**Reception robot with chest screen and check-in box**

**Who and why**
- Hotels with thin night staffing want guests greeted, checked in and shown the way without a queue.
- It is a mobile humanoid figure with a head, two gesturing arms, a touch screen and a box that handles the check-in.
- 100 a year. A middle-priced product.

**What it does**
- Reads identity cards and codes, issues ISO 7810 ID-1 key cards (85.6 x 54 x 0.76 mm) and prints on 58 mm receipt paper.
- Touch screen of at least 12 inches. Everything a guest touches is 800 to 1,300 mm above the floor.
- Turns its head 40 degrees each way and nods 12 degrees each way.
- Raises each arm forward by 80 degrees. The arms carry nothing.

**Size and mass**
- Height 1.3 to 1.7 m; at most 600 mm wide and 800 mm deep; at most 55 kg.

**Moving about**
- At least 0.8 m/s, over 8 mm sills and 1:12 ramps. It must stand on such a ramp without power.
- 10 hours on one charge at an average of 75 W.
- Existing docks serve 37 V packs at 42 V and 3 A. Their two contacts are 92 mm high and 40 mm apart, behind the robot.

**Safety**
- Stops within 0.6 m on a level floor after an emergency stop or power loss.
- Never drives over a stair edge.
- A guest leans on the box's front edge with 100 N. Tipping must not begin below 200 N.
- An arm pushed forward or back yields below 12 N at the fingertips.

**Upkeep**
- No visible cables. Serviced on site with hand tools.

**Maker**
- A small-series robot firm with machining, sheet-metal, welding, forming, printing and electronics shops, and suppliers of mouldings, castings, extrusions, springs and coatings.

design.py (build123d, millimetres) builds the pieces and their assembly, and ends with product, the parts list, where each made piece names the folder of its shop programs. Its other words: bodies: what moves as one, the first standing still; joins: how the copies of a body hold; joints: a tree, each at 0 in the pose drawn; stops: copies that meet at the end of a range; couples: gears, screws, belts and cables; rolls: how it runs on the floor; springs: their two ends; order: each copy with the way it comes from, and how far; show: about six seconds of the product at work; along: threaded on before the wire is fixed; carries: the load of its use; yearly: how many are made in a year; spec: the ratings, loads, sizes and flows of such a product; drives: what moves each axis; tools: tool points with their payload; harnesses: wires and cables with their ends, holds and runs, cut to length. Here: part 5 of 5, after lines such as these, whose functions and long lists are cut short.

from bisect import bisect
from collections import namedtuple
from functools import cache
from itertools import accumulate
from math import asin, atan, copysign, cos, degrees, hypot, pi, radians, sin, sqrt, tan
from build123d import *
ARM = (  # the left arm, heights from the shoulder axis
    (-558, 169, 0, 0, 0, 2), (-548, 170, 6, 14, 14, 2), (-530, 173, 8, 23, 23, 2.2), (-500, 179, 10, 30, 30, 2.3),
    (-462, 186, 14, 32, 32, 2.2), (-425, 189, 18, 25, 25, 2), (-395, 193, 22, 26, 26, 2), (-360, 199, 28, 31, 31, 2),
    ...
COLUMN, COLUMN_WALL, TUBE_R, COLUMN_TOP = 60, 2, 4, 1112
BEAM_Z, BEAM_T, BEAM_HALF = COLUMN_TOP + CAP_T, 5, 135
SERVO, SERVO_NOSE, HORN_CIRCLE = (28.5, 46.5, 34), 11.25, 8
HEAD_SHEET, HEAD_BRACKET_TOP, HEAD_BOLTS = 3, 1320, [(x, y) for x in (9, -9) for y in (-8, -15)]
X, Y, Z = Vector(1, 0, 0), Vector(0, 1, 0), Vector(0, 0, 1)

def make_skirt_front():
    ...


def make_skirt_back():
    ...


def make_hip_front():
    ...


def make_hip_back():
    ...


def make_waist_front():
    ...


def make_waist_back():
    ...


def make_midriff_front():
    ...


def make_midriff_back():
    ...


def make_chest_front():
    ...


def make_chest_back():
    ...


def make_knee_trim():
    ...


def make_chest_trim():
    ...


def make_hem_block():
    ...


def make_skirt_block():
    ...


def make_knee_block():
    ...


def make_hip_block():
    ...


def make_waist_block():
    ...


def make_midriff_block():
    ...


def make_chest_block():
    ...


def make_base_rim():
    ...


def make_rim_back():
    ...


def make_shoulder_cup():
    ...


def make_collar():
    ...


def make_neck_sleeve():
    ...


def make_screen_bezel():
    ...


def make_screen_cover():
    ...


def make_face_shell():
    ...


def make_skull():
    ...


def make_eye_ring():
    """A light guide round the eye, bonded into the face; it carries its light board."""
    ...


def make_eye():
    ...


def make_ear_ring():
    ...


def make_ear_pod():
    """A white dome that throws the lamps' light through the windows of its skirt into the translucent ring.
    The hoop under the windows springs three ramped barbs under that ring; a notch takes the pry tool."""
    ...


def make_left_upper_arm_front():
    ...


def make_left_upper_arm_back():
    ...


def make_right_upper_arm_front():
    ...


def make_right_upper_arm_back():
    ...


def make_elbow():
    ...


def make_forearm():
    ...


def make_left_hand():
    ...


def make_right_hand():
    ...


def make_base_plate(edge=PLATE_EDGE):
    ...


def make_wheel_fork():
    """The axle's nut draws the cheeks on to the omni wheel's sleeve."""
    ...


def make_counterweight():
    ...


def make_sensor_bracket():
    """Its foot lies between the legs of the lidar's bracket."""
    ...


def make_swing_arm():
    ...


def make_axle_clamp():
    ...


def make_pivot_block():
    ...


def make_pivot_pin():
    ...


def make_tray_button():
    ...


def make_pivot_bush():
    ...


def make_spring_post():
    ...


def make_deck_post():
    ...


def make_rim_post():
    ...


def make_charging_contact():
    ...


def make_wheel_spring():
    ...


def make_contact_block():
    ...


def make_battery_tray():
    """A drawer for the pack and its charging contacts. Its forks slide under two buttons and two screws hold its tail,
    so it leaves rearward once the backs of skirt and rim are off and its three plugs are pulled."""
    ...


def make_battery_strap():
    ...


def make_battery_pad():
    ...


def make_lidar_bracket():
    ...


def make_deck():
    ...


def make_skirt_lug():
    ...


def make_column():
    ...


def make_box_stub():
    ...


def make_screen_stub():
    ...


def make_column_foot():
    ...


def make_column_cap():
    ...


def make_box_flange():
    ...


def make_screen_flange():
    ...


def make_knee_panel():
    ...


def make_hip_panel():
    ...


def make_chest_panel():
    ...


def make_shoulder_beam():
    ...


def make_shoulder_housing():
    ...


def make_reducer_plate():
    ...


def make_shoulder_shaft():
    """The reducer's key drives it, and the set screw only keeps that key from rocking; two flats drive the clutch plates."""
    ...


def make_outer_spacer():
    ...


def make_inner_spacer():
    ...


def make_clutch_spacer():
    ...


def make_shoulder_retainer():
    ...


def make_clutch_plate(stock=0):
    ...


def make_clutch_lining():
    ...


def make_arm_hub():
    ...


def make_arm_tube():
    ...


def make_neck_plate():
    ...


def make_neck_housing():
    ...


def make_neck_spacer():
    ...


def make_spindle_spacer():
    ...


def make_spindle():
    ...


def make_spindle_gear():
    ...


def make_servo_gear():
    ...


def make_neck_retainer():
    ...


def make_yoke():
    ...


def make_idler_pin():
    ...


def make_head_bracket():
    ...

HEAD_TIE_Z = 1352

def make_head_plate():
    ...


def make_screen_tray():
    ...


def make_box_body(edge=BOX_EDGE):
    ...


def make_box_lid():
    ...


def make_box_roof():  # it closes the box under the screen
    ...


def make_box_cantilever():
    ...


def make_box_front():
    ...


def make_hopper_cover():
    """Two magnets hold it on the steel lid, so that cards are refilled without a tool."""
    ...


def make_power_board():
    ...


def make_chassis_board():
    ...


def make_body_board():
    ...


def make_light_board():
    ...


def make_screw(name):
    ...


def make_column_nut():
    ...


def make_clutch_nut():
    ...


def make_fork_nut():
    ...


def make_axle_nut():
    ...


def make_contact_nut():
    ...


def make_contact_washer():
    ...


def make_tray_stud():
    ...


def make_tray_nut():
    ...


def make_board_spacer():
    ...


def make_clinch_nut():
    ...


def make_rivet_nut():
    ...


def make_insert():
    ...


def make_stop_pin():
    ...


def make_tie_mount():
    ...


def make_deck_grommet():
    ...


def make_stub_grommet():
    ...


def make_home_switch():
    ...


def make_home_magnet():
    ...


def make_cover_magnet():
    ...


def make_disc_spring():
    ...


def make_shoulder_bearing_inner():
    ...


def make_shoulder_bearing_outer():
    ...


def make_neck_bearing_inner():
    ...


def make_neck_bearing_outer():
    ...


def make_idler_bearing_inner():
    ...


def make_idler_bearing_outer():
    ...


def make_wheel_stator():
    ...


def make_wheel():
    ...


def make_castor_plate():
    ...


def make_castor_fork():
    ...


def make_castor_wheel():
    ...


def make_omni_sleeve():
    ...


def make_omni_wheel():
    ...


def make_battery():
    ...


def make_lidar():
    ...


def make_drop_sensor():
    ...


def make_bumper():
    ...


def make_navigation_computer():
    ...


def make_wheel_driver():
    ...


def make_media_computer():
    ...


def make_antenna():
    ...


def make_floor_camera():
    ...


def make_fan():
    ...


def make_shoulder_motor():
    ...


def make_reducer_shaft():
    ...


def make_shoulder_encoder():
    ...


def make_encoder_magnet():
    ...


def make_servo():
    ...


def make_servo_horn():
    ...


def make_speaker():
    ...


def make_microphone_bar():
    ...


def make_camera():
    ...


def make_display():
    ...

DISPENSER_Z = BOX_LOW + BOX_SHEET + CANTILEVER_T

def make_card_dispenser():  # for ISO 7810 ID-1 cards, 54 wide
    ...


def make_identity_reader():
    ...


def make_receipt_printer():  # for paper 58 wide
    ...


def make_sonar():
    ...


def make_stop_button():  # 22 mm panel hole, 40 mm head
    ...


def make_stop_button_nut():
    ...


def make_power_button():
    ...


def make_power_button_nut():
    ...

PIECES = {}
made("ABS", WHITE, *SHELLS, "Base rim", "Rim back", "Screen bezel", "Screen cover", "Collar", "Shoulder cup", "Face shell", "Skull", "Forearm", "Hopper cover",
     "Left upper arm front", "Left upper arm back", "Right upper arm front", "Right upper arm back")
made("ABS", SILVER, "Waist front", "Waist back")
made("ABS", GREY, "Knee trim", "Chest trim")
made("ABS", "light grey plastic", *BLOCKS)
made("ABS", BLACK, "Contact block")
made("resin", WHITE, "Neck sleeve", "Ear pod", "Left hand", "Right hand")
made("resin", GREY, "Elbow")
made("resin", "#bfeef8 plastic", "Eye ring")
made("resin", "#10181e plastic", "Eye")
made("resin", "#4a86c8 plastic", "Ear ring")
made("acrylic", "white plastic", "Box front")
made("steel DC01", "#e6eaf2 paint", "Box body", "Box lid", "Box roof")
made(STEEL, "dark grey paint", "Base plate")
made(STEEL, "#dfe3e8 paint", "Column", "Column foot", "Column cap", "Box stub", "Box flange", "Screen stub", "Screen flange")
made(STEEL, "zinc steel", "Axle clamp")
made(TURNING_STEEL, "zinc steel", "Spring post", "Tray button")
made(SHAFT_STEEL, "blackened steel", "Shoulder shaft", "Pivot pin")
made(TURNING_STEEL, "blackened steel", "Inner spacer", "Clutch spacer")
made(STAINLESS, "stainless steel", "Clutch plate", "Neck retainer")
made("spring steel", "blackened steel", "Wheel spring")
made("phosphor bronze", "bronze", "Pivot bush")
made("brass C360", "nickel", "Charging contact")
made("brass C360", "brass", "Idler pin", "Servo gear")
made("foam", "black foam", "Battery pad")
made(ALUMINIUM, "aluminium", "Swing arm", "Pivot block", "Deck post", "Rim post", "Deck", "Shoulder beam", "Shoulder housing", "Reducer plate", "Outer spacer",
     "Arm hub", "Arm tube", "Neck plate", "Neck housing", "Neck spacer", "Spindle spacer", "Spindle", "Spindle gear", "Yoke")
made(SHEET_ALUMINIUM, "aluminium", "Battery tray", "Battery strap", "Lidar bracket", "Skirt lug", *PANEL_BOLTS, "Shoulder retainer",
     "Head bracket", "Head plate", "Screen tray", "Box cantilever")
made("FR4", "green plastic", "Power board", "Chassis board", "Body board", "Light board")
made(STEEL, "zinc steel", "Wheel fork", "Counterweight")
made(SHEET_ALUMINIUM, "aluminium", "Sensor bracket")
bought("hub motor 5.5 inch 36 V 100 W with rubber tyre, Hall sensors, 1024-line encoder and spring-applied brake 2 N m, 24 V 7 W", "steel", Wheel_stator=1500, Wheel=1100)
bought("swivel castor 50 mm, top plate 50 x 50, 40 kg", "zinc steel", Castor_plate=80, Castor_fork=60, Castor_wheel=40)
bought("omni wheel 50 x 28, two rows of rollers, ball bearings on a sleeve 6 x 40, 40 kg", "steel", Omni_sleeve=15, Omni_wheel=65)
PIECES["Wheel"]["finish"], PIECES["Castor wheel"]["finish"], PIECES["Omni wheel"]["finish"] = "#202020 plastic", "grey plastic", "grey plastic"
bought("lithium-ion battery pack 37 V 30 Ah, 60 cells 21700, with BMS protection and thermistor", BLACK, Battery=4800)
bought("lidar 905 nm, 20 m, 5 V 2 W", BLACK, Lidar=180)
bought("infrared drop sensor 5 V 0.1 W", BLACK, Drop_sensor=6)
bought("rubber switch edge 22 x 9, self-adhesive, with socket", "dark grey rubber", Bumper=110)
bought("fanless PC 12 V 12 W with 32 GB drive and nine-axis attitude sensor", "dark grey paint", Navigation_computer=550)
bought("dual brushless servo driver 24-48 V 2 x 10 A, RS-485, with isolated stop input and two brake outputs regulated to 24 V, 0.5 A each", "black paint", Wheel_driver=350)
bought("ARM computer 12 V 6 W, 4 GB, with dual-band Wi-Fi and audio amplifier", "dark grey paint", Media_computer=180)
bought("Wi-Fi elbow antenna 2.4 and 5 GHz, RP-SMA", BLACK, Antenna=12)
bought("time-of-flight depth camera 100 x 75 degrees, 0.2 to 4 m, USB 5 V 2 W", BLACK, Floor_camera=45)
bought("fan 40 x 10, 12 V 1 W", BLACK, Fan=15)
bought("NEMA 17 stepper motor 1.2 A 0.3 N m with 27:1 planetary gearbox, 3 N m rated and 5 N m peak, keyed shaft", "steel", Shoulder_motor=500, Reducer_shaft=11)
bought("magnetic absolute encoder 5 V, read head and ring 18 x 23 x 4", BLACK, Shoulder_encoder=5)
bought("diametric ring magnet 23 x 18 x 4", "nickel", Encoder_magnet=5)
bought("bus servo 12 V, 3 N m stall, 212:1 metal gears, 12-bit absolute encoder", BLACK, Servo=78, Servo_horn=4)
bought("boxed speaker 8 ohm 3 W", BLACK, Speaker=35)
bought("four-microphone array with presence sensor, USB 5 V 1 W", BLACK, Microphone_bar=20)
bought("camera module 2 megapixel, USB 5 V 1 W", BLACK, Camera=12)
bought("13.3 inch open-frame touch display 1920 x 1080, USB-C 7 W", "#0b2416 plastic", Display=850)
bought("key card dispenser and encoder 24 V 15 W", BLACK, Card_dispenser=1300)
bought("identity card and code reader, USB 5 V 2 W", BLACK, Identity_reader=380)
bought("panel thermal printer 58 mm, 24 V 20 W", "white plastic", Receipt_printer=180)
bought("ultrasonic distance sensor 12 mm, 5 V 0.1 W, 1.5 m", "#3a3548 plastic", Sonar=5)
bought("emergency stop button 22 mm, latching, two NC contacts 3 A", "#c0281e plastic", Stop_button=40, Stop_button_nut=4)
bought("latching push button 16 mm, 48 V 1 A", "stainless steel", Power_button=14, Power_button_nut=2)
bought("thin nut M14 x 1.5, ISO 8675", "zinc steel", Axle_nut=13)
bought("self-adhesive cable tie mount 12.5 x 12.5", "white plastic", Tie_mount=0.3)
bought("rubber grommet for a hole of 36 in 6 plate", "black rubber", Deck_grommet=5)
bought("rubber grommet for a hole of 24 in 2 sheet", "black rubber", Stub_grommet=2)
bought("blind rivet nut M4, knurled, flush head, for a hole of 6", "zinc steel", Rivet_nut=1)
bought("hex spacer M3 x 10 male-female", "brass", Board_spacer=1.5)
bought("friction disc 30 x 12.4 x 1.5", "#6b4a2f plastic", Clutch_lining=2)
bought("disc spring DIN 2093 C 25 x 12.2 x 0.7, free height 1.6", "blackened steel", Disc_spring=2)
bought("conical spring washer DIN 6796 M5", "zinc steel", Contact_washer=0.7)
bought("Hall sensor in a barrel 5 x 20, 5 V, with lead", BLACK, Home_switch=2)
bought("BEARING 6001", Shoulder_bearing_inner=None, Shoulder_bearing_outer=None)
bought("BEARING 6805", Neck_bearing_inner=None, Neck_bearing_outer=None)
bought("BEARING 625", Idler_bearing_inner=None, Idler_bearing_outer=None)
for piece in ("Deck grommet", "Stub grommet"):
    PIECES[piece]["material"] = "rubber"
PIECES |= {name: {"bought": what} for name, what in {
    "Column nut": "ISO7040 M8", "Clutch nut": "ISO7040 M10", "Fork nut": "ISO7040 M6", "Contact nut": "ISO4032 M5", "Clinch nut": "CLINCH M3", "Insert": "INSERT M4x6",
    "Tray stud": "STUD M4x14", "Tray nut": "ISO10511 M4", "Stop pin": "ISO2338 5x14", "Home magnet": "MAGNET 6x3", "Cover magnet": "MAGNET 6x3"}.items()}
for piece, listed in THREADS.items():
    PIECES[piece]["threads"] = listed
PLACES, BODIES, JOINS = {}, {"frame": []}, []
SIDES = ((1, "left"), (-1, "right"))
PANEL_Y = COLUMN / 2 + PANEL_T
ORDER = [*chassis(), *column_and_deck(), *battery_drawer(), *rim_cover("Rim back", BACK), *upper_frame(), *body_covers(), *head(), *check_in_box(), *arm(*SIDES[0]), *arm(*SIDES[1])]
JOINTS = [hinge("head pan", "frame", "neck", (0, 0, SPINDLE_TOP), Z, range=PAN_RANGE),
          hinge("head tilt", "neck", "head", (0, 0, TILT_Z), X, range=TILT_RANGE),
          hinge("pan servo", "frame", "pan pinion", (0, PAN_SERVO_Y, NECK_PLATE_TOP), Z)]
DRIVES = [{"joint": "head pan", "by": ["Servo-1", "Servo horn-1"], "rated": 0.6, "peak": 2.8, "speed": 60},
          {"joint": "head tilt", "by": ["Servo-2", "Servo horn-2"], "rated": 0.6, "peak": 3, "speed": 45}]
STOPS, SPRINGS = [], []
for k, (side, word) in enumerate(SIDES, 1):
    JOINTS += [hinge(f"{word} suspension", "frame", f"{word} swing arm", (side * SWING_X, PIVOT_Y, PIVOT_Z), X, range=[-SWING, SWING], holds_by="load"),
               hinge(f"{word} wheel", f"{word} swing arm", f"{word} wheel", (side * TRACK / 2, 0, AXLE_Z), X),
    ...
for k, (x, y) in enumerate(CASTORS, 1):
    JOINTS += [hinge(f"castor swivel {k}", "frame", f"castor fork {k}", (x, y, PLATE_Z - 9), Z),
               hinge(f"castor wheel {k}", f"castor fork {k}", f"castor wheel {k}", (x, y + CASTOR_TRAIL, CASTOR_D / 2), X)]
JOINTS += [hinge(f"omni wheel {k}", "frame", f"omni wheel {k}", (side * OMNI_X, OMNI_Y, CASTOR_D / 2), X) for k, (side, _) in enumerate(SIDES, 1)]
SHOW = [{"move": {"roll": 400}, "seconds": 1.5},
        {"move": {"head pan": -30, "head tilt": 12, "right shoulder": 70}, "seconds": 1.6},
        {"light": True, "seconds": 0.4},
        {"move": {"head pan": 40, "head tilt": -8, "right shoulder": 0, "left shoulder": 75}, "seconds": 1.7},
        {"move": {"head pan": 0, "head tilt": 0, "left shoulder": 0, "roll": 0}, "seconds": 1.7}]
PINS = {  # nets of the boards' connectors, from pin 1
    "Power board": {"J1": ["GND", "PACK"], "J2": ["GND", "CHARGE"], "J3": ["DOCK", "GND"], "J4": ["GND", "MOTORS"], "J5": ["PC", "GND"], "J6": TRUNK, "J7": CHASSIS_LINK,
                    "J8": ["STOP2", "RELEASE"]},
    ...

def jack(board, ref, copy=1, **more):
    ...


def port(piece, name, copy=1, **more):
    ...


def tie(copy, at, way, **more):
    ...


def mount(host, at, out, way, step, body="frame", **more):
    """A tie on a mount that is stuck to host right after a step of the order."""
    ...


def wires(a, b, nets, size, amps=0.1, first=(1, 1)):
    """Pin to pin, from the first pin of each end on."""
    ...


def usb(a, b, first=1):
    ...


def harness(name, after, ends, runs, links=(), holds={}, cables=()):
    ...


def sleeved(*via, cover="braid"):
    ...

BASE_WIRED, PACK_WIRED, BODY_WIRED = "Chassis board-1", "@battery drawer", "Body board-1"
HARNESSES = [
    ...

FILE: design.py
    harness("Head", BODY_WIRED,
            {"board": jack("Body", "J7"), "media": port("Media computer", "camera"), "servo": port("Servo", "side", 2), "camera": port("Camera", "usb", after="@face"),
             **{name: jack("Light", "J1", k, after="@face") for k, name in enumerate(("left eye", "right eye", "left ear", "right ear"), 1)}},
            [["media", 255, (-3, 38, 920), (0, 36, 1000), "panel"], ["board", 50, "panel"], sleeved("panel", 59, (0, 45, 1112), "beam", 160, (0, 1, 1146), (0, 0, 1226), (-3, 14, 1246), "yoke", cover="spiral"),
             ["yoke", 41, (2, 28, 1288), "servo"], sleeved("yoke", 95, (-4, 26, 1305), "plate", cover="spiral"), ["plate", 160, (0, 14, 1430), (0, -14, 1454), "camera"],
             ["plate", 145, (26, 8, 1386), (28, -40, 1376), "left eye", 90, (0, -52, 1360), "right eye"], ["plate", 120, (-30, 8, 1386), (-56, -12, 1378), "right ear", 175, (0, -22, 1362), "left ear"]],
            [*wires("board", "servo", PINS["Body board"]["J7"][:3], "AWG24 silicone", 1),
             *wires("board", "left eye", ("LAMPS", "EYES>GND"), "AWG28 silicone", first=(4, 1)), *wires("left eye", "right eye", ("LAMPS", "GND"), "AWG28 silicone", first=(3, 1)),
             *wires("board", "right ear", ("LAMPS", "EARS>GND"), "AWG28 silicone", first=(6, 1)), *wires("right ear", "left ear", ("LAMPS", "GND"), "AWG28 silicone", first=(3, 1))],
            {"panel": mount("Chest panel-1", (0, PANEL_Y, 1086), Y, Z, "Chest panel-1"), "beam": mount("Shoulder beam-1", (0, 21, BEAM_Z + BEAM_T), Z, Y, "Shoulder beam-1"),
             "yoke": mount("Servo-2", (-6, SERVO[0] / 2, 1268), Y, Z, "@neck", "neck"), "plate": tie("Head plate-1", (0, HEAD_SHEET + 3.5, HEAD_TIE_Z), Z, after="Head plate-1")}, [usb("media", "camera")]),
    harness("Box", "Card dispenser-1",
            {"board": jack("Body", "J3", after=BODY_WIRED), "media": port("Media computer", "box", after=BODY_WIRED),
             "dispenser": port("Card dispenser", "io"), "printer": port("Receipt printer", "io"), "reader": port("Identity reader", "usb")},
            [["board", 125, (20, 76, 950), (36, 50, 916), "column"], ["media", 105, (36, 46, 896), "column"], sleeved("column", 285, (52, -34, 900), (30, -58, 888), (2, -95, 888), (0, -190, 888), "floor"),
             ["floor", 75, (6, -268, 890), "dispenser"], ["floor", 70, "middle", 195, (-30, -340, 876), (-66, -310, 884), "reader"], sleeved("middle", 175, (4, -340, 900), (-20, -316, 930), "printer")],
            [w for k, unit in enumerate(("dispenser", "printer")) for w in (*wires("board", unit, ["BOX"], "AWG22", 0.9, (k + 1, 1)), *wires("board", unit, ["GND"], "AWG22", 0.9, (k + 3, 2)),
                                                                             *wires("media", unit, (f"TX{k + 1}", f"RX{k + 1}"), "AWG26", first=(2 * k + 1, 3)))],
            {"column": mount("Column-1", (COLUMN / 2, 8, 912), X, Y, "@deck", after=BODY_WIRED),
             **{name: mount("Box cantilever-1", (0, y, DISPENSER_Z), Z, Y, "@box") for name, y in (("floor", -236), ("middle", -300))}}, [usb("media", "reader", 7)]),
    harness("Floor camera", "Card dispenser-1", {"computer": port("Navigation computer", "floor", after=BODY_WIRED), "camera": port("Floor camera", "usb")},
            [["computer", 110, "foot", 130, "shin", 130, "knee", 130, "thigh", 130, "hip", 332, (56, -44, 866), (30, -60, 884), (6, -95, 884), (-3, -190, 884), "floor", 100, "camera"]],
            holds={"floor": mount("Box cantilever-1", (-36, -250, DISPENSER_Z), Z, Y, "@box"),
                   **{name: mount("Column-1", (COLUMN / 2, -12, z), X, Z, "@deck", after=BODY_WIRED) for name, z in zip(("foot", "shin", "knee", "thigh", "hip"), range(300, 820, 127))}},
            cables=[usb("computer", "camera")]),
]


def placed(piece, shape):
    return [place * shape for place in PLACES[piece]]


if __name__ == "__main__":
    assembly = Compound(children=[
        *placed("Base plate", make_base_plate()),  # Base plate
        *placed("Deck post", make_deck_post()),  # Deck post
        *placed("Button screw M6x16", make_screw("ISO7380 M6x16")),  # Button screw M6x16
        *placed("Rim post", make_rim_post()),  # Rim post
        *placed("Cap screw M5x14", make_screw("ISO4762 M5x14")),  # Cap screw M5x14
        *placed("Castor plate", make_castor_plate()),  # Castor plate
        *placed("Castor fork", make_castor_fork()),  # Castor fork
        *placed("Castor wheel", make_castor_wheel()),  # Castor wheel
        *placed("Button screw M5x8", make_screw("ISO7380 M5x8")),  # Button screw M5x8
        *placed("Wheel fork", make_wheel_fork()),  # Wheel fork
        *placed("Omni sleeve", make_omni_sleeve()),  # Omni sleeve
        *placed("Omni wheel", make_omni_wheel()),  # Omni wheel
        *placed("Cap screw M6x55", make_screw("ISO4762 M6x55")),  # Cap screw M6x55
        *placed("Fork nut", make_fork_nut()),  # Fork nut
        *placed("Counterweight", make_counterweight()),  # Counterweight
        *placed("Countersunk screw M5x16", make_screw("ISO10642 M5x16")),  # Countersunk screw M5x16
        *placed("Swing arm", make_swing_arm()),  # Swing arm
        *placed("Pivot pin", make_pivot_pin()),  # Pivot pin
        *placed("Wheel stator", make_wheel_stator()),  # Wheel stator
        *placed("Pivot bush", make_pivot_bush()),  # Pivot bush
        *placed("Pivot block", make_pivot_block()),  # Pivot block
        *placed("Wheel", make_wheel()),  # Wheel
        *placed("Axle clamp", make_axle_clamp()),  # Axle clamp
        *placed("Cap screw M6x20", make_screw("ISO4762 M6x20")),  # Cap screw M6x20
        *placed("Axle nut", make_axle_nut()),  # Axle nut
        *placed("Cap screw M5x30", make_screw("ISO4762 M5x30")),  # Cap screw M5x30
        *placed("Wheel spring", make_wheel_spring()),  # Wheel spring
        *placed("Spring post", make_spring_post()),  # Spring post
        *placed("Tray button", make_tray_button()),  # Tray button
        *placed("Battery tray", make_battery_tray()),  # Battery tray
        *placed("Tray stud", make_tray_stud()),  # Tray stud
        *placed("Tray nut", make_tray_nut()),  # Tray nut
        *placed("Battery", make_battery()),  # Battery
        *placed("Battery pad", make_battery_pad()),  # Battery pad
        *placed("Battery strap", make_battery_strap()),  # Battery strap
        *placed("Button screw M5x10", make_screw("ISO7380 M5x10")),  # Button screw M5x10
        *placed("Sensor bracket", make_sensor_bracket()),  # Sensor bracket
        *placed("Drop sensor", make_drop_sensor()),  # Drop sensor
        *placed("Button screw M3x8", make_screw("ISO7380 M3x8")),  # Button screw M3x8
        *placed("Contact block", make_contact_block()),  # Contact block
        *placed("Button screw M4x12", make_screw("ISO7380 M4x12")),  # Button screw M4x12
        *placed("Lidar bracket", make_lidar_bracket()),  # Lidar bracket
        *placed("Lidar", make_lidar()),  # Lidar
        *placed("Button screw M3x6", make_screw("ISO7380 M3x6")),  # Button screw M3x6
        *placed("Button screw M4x8", make_screw("ISO7380 M4x8")),  # Button screw M4x8
        *placed("Base rim", make_base_rim()),  # Base rim
        *placed("Rim back", make_rim_back()),  # Rim back
        *placed("Bumper", make_bumper()),  # Bumper
        *placed("Button screw M5x12", make_screw("ISO7380 M5x12")),  # Button screw M5x12
        *placed("Charging contact", make_charging_contact()),  # Charging contact
        *placed("Contact nut", make_contact_nut()),  # Contact nut
        *placed("Contact washer", make_contact_washer()),  # Contact washer
        *placed("Column", make_column()),  # Column
        *placed("Box stub", make_box_stub()),  # Box stub
        *placed("Screen stub", make_screen_stub()),  # Screen stub
        *placed("Column foot", make_column_foot()),  # Column foot
        *placed("Column cap", make_column_cap()),  # Column cap
        *placed("Box flange", make_box_flange()),  # Box flange
        *placed("Screen flange", make_screen_flange()),  # Screen flange
        *placed("Rivet nut", make_rivet_nut()),  # Rivet nut
        *placed("Deck", make_deck()),  # Deck
        *placed("Cap screw M8x25", make_screw("ISO4762 M8x25")),  # Cap screw M8x25
        *placed("Column nut", make_column_nut()),  # Column nut
        *placed("Deck grommet", make_deck_grommet()),  # Deck grommet
        *placed("Stub grommet", make_stub_grommet()),  # Stub grommet
        *placed("Skirt lug", make_skirt_lug()),  # Skirt lug
        *placed("Navigation computer", make_navigation_computer()),  # Navigation computer
        *placed("Wheel driver", make_wheel_driver()),  # Wheel driver
        *placed("Fan", make_fan()),  # Fan
        *placed("Button screw M4x10", make_screw("ISO7380 M4x10")),  # Button screw M4x10
        *placed("Button screw M3x16", make_screw("ISO7380 M3x16")),  # Button screw M3x16
        *placed("Board spacer", make_board_spacer()),  # Board spacer
        *placed("Power board", make_power_board()),  # Power board
        *placed("Chassis board", make_chassis_board()),  # Chassis board
        *placed("Shoulder beam", make_shoulder_beam()),  # Shoulder beam
        *placed("Button screw M6x12", make_screw("ISO7380 M6x12")),  # Button screw M6x12
        *placed("Shoulder housing", make_shoulder_housing()),  # Shoulder housing
        *placed("Shoulder bearing inner", make_shoulder_bearing_inner()),  # Shoulder bearing inner
        *placed("Shoulder bearing outer", make_shoulder_bearing_outer()),  # Shoulder bearing outer
        *placed("Shoulder shaft", make_shoulder_shaft()),  # Shoulder shaft
        *placed("Encoder magnet", make_encoder_magnet()),  # Encoder magnet
        *placed("Reducer plate", make_reducer_plate()),  # Reducer plate
        *placed("Shoulder motor", make_shoulder_motor()),  # Shoulder motor
        *placed("Reducer shaft", make_reducer_shaft()),  # Reducer shaft
        *placed("Cap screw M3x12", make_screw("ISO4762 M3x12")),  # Cap screw M3x12
        *placed("Outer spacer", make_outer_spacer()),  # Outer spacer
        *placed("Inner spacer", make_inner_spacer()),  # Inner spacer
        *placed("Shoulder retainer", make_shoulder_retainer()),  # Shoulder retainer
        *placed("Cap screw M4x12", make_screw("ISO4762 M4x12")),  # Cap screw M4x12
        *placed("Set screw M4x5", make_screw("ISO4026 M4x5")),  # Set screw M4x5
        *placed("Shoulder encoder", make_shoulder_encoder()),  # Shoulder encoder
        *placed("Cap screw M2.5x6", make_screw("ISO4762 M2.5x6")),  # Cap screw M2.5x6
        *placed("Neck housing", make_neck_housing()),  # Neck housing
        *placed("Neck bearing inner", make_neck_bearing_inner()),  # Neck bearing inner
        *placed("Neck bearing outer", make_neck_bearing_outer()),  # Neck bearing outer
        *placed("Spindle", make_spindle()),  # Spindle
        *placed("Stop pin", make_stop_pin()),  # Stop pin
        *placed("Yoke", make_yoke()),  # Yoke
        *placed("Idler bearing inner", make_idler_bearing_inner()),  # Idler bearing inner
        *placed("Idler bearing outer", make_idler_bearing_outer()),  # Idler bearing outer
        *placed("Neck spacer", make_neck_spacer()),  # Neck spacer
        *placed("Spindle spacer", make_spindle_spacer()),  # Spindle spacer
        *placed("Neck retainer", make_neck_retainer()),  # Neck retainer
        *placed("Neck plate", make_neck_plate()),  # Neck plate
        *placed("Button screw M3x10", make_screw("ISO7380 M3x10")),  # Button screw M3x10
        *placed("Servo", make_servo()),  # Servo
        *placed("Servo horn", make_servo_horn()),  # Servo horn
        *placed("Cap screw M2.5x8", make_screw("ISO4762 M2.5x8")),  # Cap screw M2.5x8
        *placed("Spindle gear", make_spindle_gear()),  # Spindle gear
        *placed("Set screw M4x8", make_screw("ISO4026 M4x8")),  # Set screw M4x8
        *placed("Servo gear", make_servo_gear()),  # Servo gear
        *placed("Cap screw M2x16", make_screw("ISO4762 M2x16")),  # Cap screw M2x16
        *placed("Idler pin", make_idler_pin()),  # Idler pin
        *placed("Cap screw M2.5x10", make_screw("ISO4762 M2.5x10")),  # Cap screw M2.5x10
        *placed("Head bracket", make_head_bracket()),  # Head bracket
        *placed("Cap screw M2x6", make_screw("ISO4762 M2x6")),  # Cap screw M2x6
        *placed("Shoulder cup", make_shoulder_cup()),  # Shoulder cup
        *placed("Insert", make_insert()),  # Insert
        *placed("Home switch", make_home_switch()),  # Home switch
        *placed("Set screw M4x16", make_screw("ISO4026 M4x16")),  # Set screw M4x16
        *placed("Knee panel", make_knee_panel()),  # Knee panel
        *placed("Hip panel", make_hip_panel()),  # Hip panel
        *placed("Chest panel", make_chest_panel()),  # Chest panel
        *placed("Media computer", make_media_computer()),  # Media computer
        *placed("Antenna", make_antenna()),  # Antenna
        *placed("Speaker", make_speaker()),  # Speaker
        *placed("Body board", make_body_board()),  # Body board
        *placed("Skirt front", make_skirt_front()),  # Skirt front
        *placed("Skirt back", make_skirt_back()),  # Skirt back
        *placed("Hip front", make_hip_front()),  # Hip front
        *placed("Hip back", make_hip_back()),  # Hip back
        *placed("Waist front", make_waist_front()),  # Waist front
        *placed("Waist back", make_waist_back()),  # Waist back
        *placed("Midriff front", make_midriff_front()),  # Midriff front
        *placed("Midriff back", make_midriff_back()),  # Midriff back
        *placed("Chest front", make_chest_front()),  # Chest front
        *placed("Chest back", make_chest_back()),  # Chest back
        *placed("Knee trim", make_knee_trim()),  # Knee trim
        *placed("Chest trim", make_chest_trim()),  # Chest trim
        *placed("Chest block", make_chest_block()),  # Chest block
        *placed("Sonar", make_sonar()),  # Sonar
        *placed("Knee block", make_knee_block()),  # Knee block
        *placed("Hip block", make_hip_block()),  # Hip block
        *placed("Hem block", make_hem_block()),  # Hem block
        *placed("Skirt block", make_skirt_block()),  # Skirt block
        *placed("Waist block", make_waist_block()),  # Waist block
        *placed("Midriff block", make_midriff_block()),  # Midriff block
        *placed("White screw M4x10", make_screw("ISO7380 M4x10")),  # White screw M4x10
        *placed("Collar", make_collar()),  # Collar
        *placed("Microphone bar", make_microphone_bar()),  # Microphone bar

        *placed("Tapping screw 2.9x13", make_screw("TAPPING 2.9x13")),  # Tapping screw 2.9x13
        *placed("Neck sleeve", make_neck_sleeve()),  # Neck sleeve
        *placed("Tapping screw 2.9x9.5", make_screw("TAPPING 2.9x9.5")),  # Tapping screw 2.9x9.5
        *placed("Stop button", make_stop_button()),  # Stop button
        *placed("Stop button nut", make_stop_button_nut()),  # Stop button nut
        *placed("Power button", make_power_button()),  # Power button
        *placed("Power button nut", make_power_button_nut()),  # Power button nut
        *placed("Face shell", make_face_shell()),  # Face shell
        *placed("Eye ring", make_eye_ring()),  # Eye ring
        *placed("Eye", make_eye()),  # Eye
        *placed("Light board", make_light_board()),  # Light board
        *placed("Tapping screw 2.2x6.5", make_screw("TAPPING 2.2x6.5")),  # Tapping screw 2.2x6.5
        *placed("Camera", make_camera()),  # Camera
        *placed("Head plate", make_head_plate()),  # Head plate
        *placed("Skull", make_skull()),  # Skull
        *placed("Ear ring", make_ear_ring()),  # Ear ring
        *placed("Ear pod", make_ear_pod()),  # Ear pod
        *placed("Box lid", make_box_lid()),  # Box lid
        *placed("Box roof", make_box_roof()),  # Box roof
        *placed("Clinch nut", make_clinch_nut()),  # Clinch nut
        *placed("Box body", make_box_body()),  # Box body
        *placed("Box cantilever", make_box_cantilever()),  # Box cantilever
        *placed("Floor camera", make_floor_camera()),  # Floor camera
        *placed("White screw M4x6", make_screw("ISO7380 M4x6")),  # White screw M4x6
        *placed("Identity reader", make_identity_reader()),  # Identity reader
        *placed("Receipt printer", make_receipt_printer()),  # Receipt printer
        *placed("White screw M3x6", make_screw("ISO7380 M3x6")),  # White screw M3x6
        *placed("Card dispenser", make_card_dispenser()),  # Card dispenser
        *placed("Button screw M4x6", make_screw("ISO7380 M4x6")),  # Button screw M4x6
        *placed("Box front", make_box_front()),  # Box front
        *placed("Hopper cover", make_hopper_cover()),  # Hopper cover
        *placed("Cover magnet", make_cover_magnet()),  # Cover magnet
        *placed("Screen cover", make_screen_cover()),  # Screen cover
        *placed("Screen tray", make_screen_tray()),  # Screen tray
        *placed("Display", make_display()),  # Display
        *placed("Screen bezel", make_screen_bezel()),  # Screen bezel
        *placed("Clutch spacer", make_clutch_spacer()),  # Clutch spacer
        *placed("Clutch plate", make_clutch_plate()),  # Clutch plate
        *placed("Clutch lining", make_clutch_lining()),  # Clutch lining
        *placed("Elbow", make_elbow()),  # Elbow
        *placed("Arm hub", make_arm_hub()),  # Arm hub
        *placed("Arm tube", make_arm_tube()),  # Arm tube
        *placed("Button screw M4x25", make_screw("ISO7380 M4x25")),  # Button screw M4x25
        *placed("Forearm", make_forearm()),  # Forearm
        *placed("Left hand", make_left_hand()),  # Left hand
        *placed("White screw M3x35", make_screw("ISO7380 M3x35")),  # White screw M3x35
        *placed("Left upper arm back", make_left_upper_arm_back()),  # Left upper arm back
        *placed("Home magnet", make_home_magnet()),  # Home magnet
        *placed("Disc spring", make_disc_spring()),  # Disc spring
        *placed("Clutch nut", make_clutch_nut()),  # Clutch nut
        *placed("Left upper arm front", make_left_upper_arm_front()),  # Left upper arm front
        *placed("Tapping screw 2.9x32", make_screw("TAPPING 2.9x32")),  # Tapping screw 2.9x32
        *placed("Right hand", make_right_hand()),  # Right hand
        *placed("Right upper arm back", make_right_upper_arm_back()),  # Right upper arm back
        *placed("Right upper arm front", make_right_upper_arm_front()),  # Right upper arm front
        *placed("Tie mount", make_tie_mount()),  # Tie mount
    ])

product = {
    "name": "Reception robot with chest screen and check-in box",
    "yearly": 100,
    "pieces": PIECES,
    "bodies": BODIES,
    "joins": JOINS,
    "joints": JOINTS,
    "drives": DRIVES,
    "stops": STOPS,
    "springs": SPRINGS,
    "couples": [{"follows": "pan servo", "drive": "head pan", "ratio": -1, "between": ["Servo gear-1", "Spindle gear-1"]}],
    "rolls": {"along": [0, -1, 0], "wheels": [["left wheel", "Wheel-1"], ["right wheel", "Wheel-2"], *([f"{kind} wheel {k}", f"{kind.title()} wheel-{k}"] for kind in ("castor", "omni") for k in (1, 2))]},
    "tools": [{"on": f"{word.title()} hand-1", "at": list((PLACES[f"{word.title()} hand"][0] * Pos(side * ARM[1][1], 0, ARM[1][0])).position), "payload_kg": 0} for side, word in SIDES],
    "carries": [{"on": ["Box body-1"], "newtons": 100}],  # a leaning guest
    "harnesses": HARNESSES,
    "order": ORDER,
    "show": SHOW,
    "spec": {"size": [None, None, 1500], "grams": 45000, "volts": 37, "watts": 75, "run_hours": 10},
}
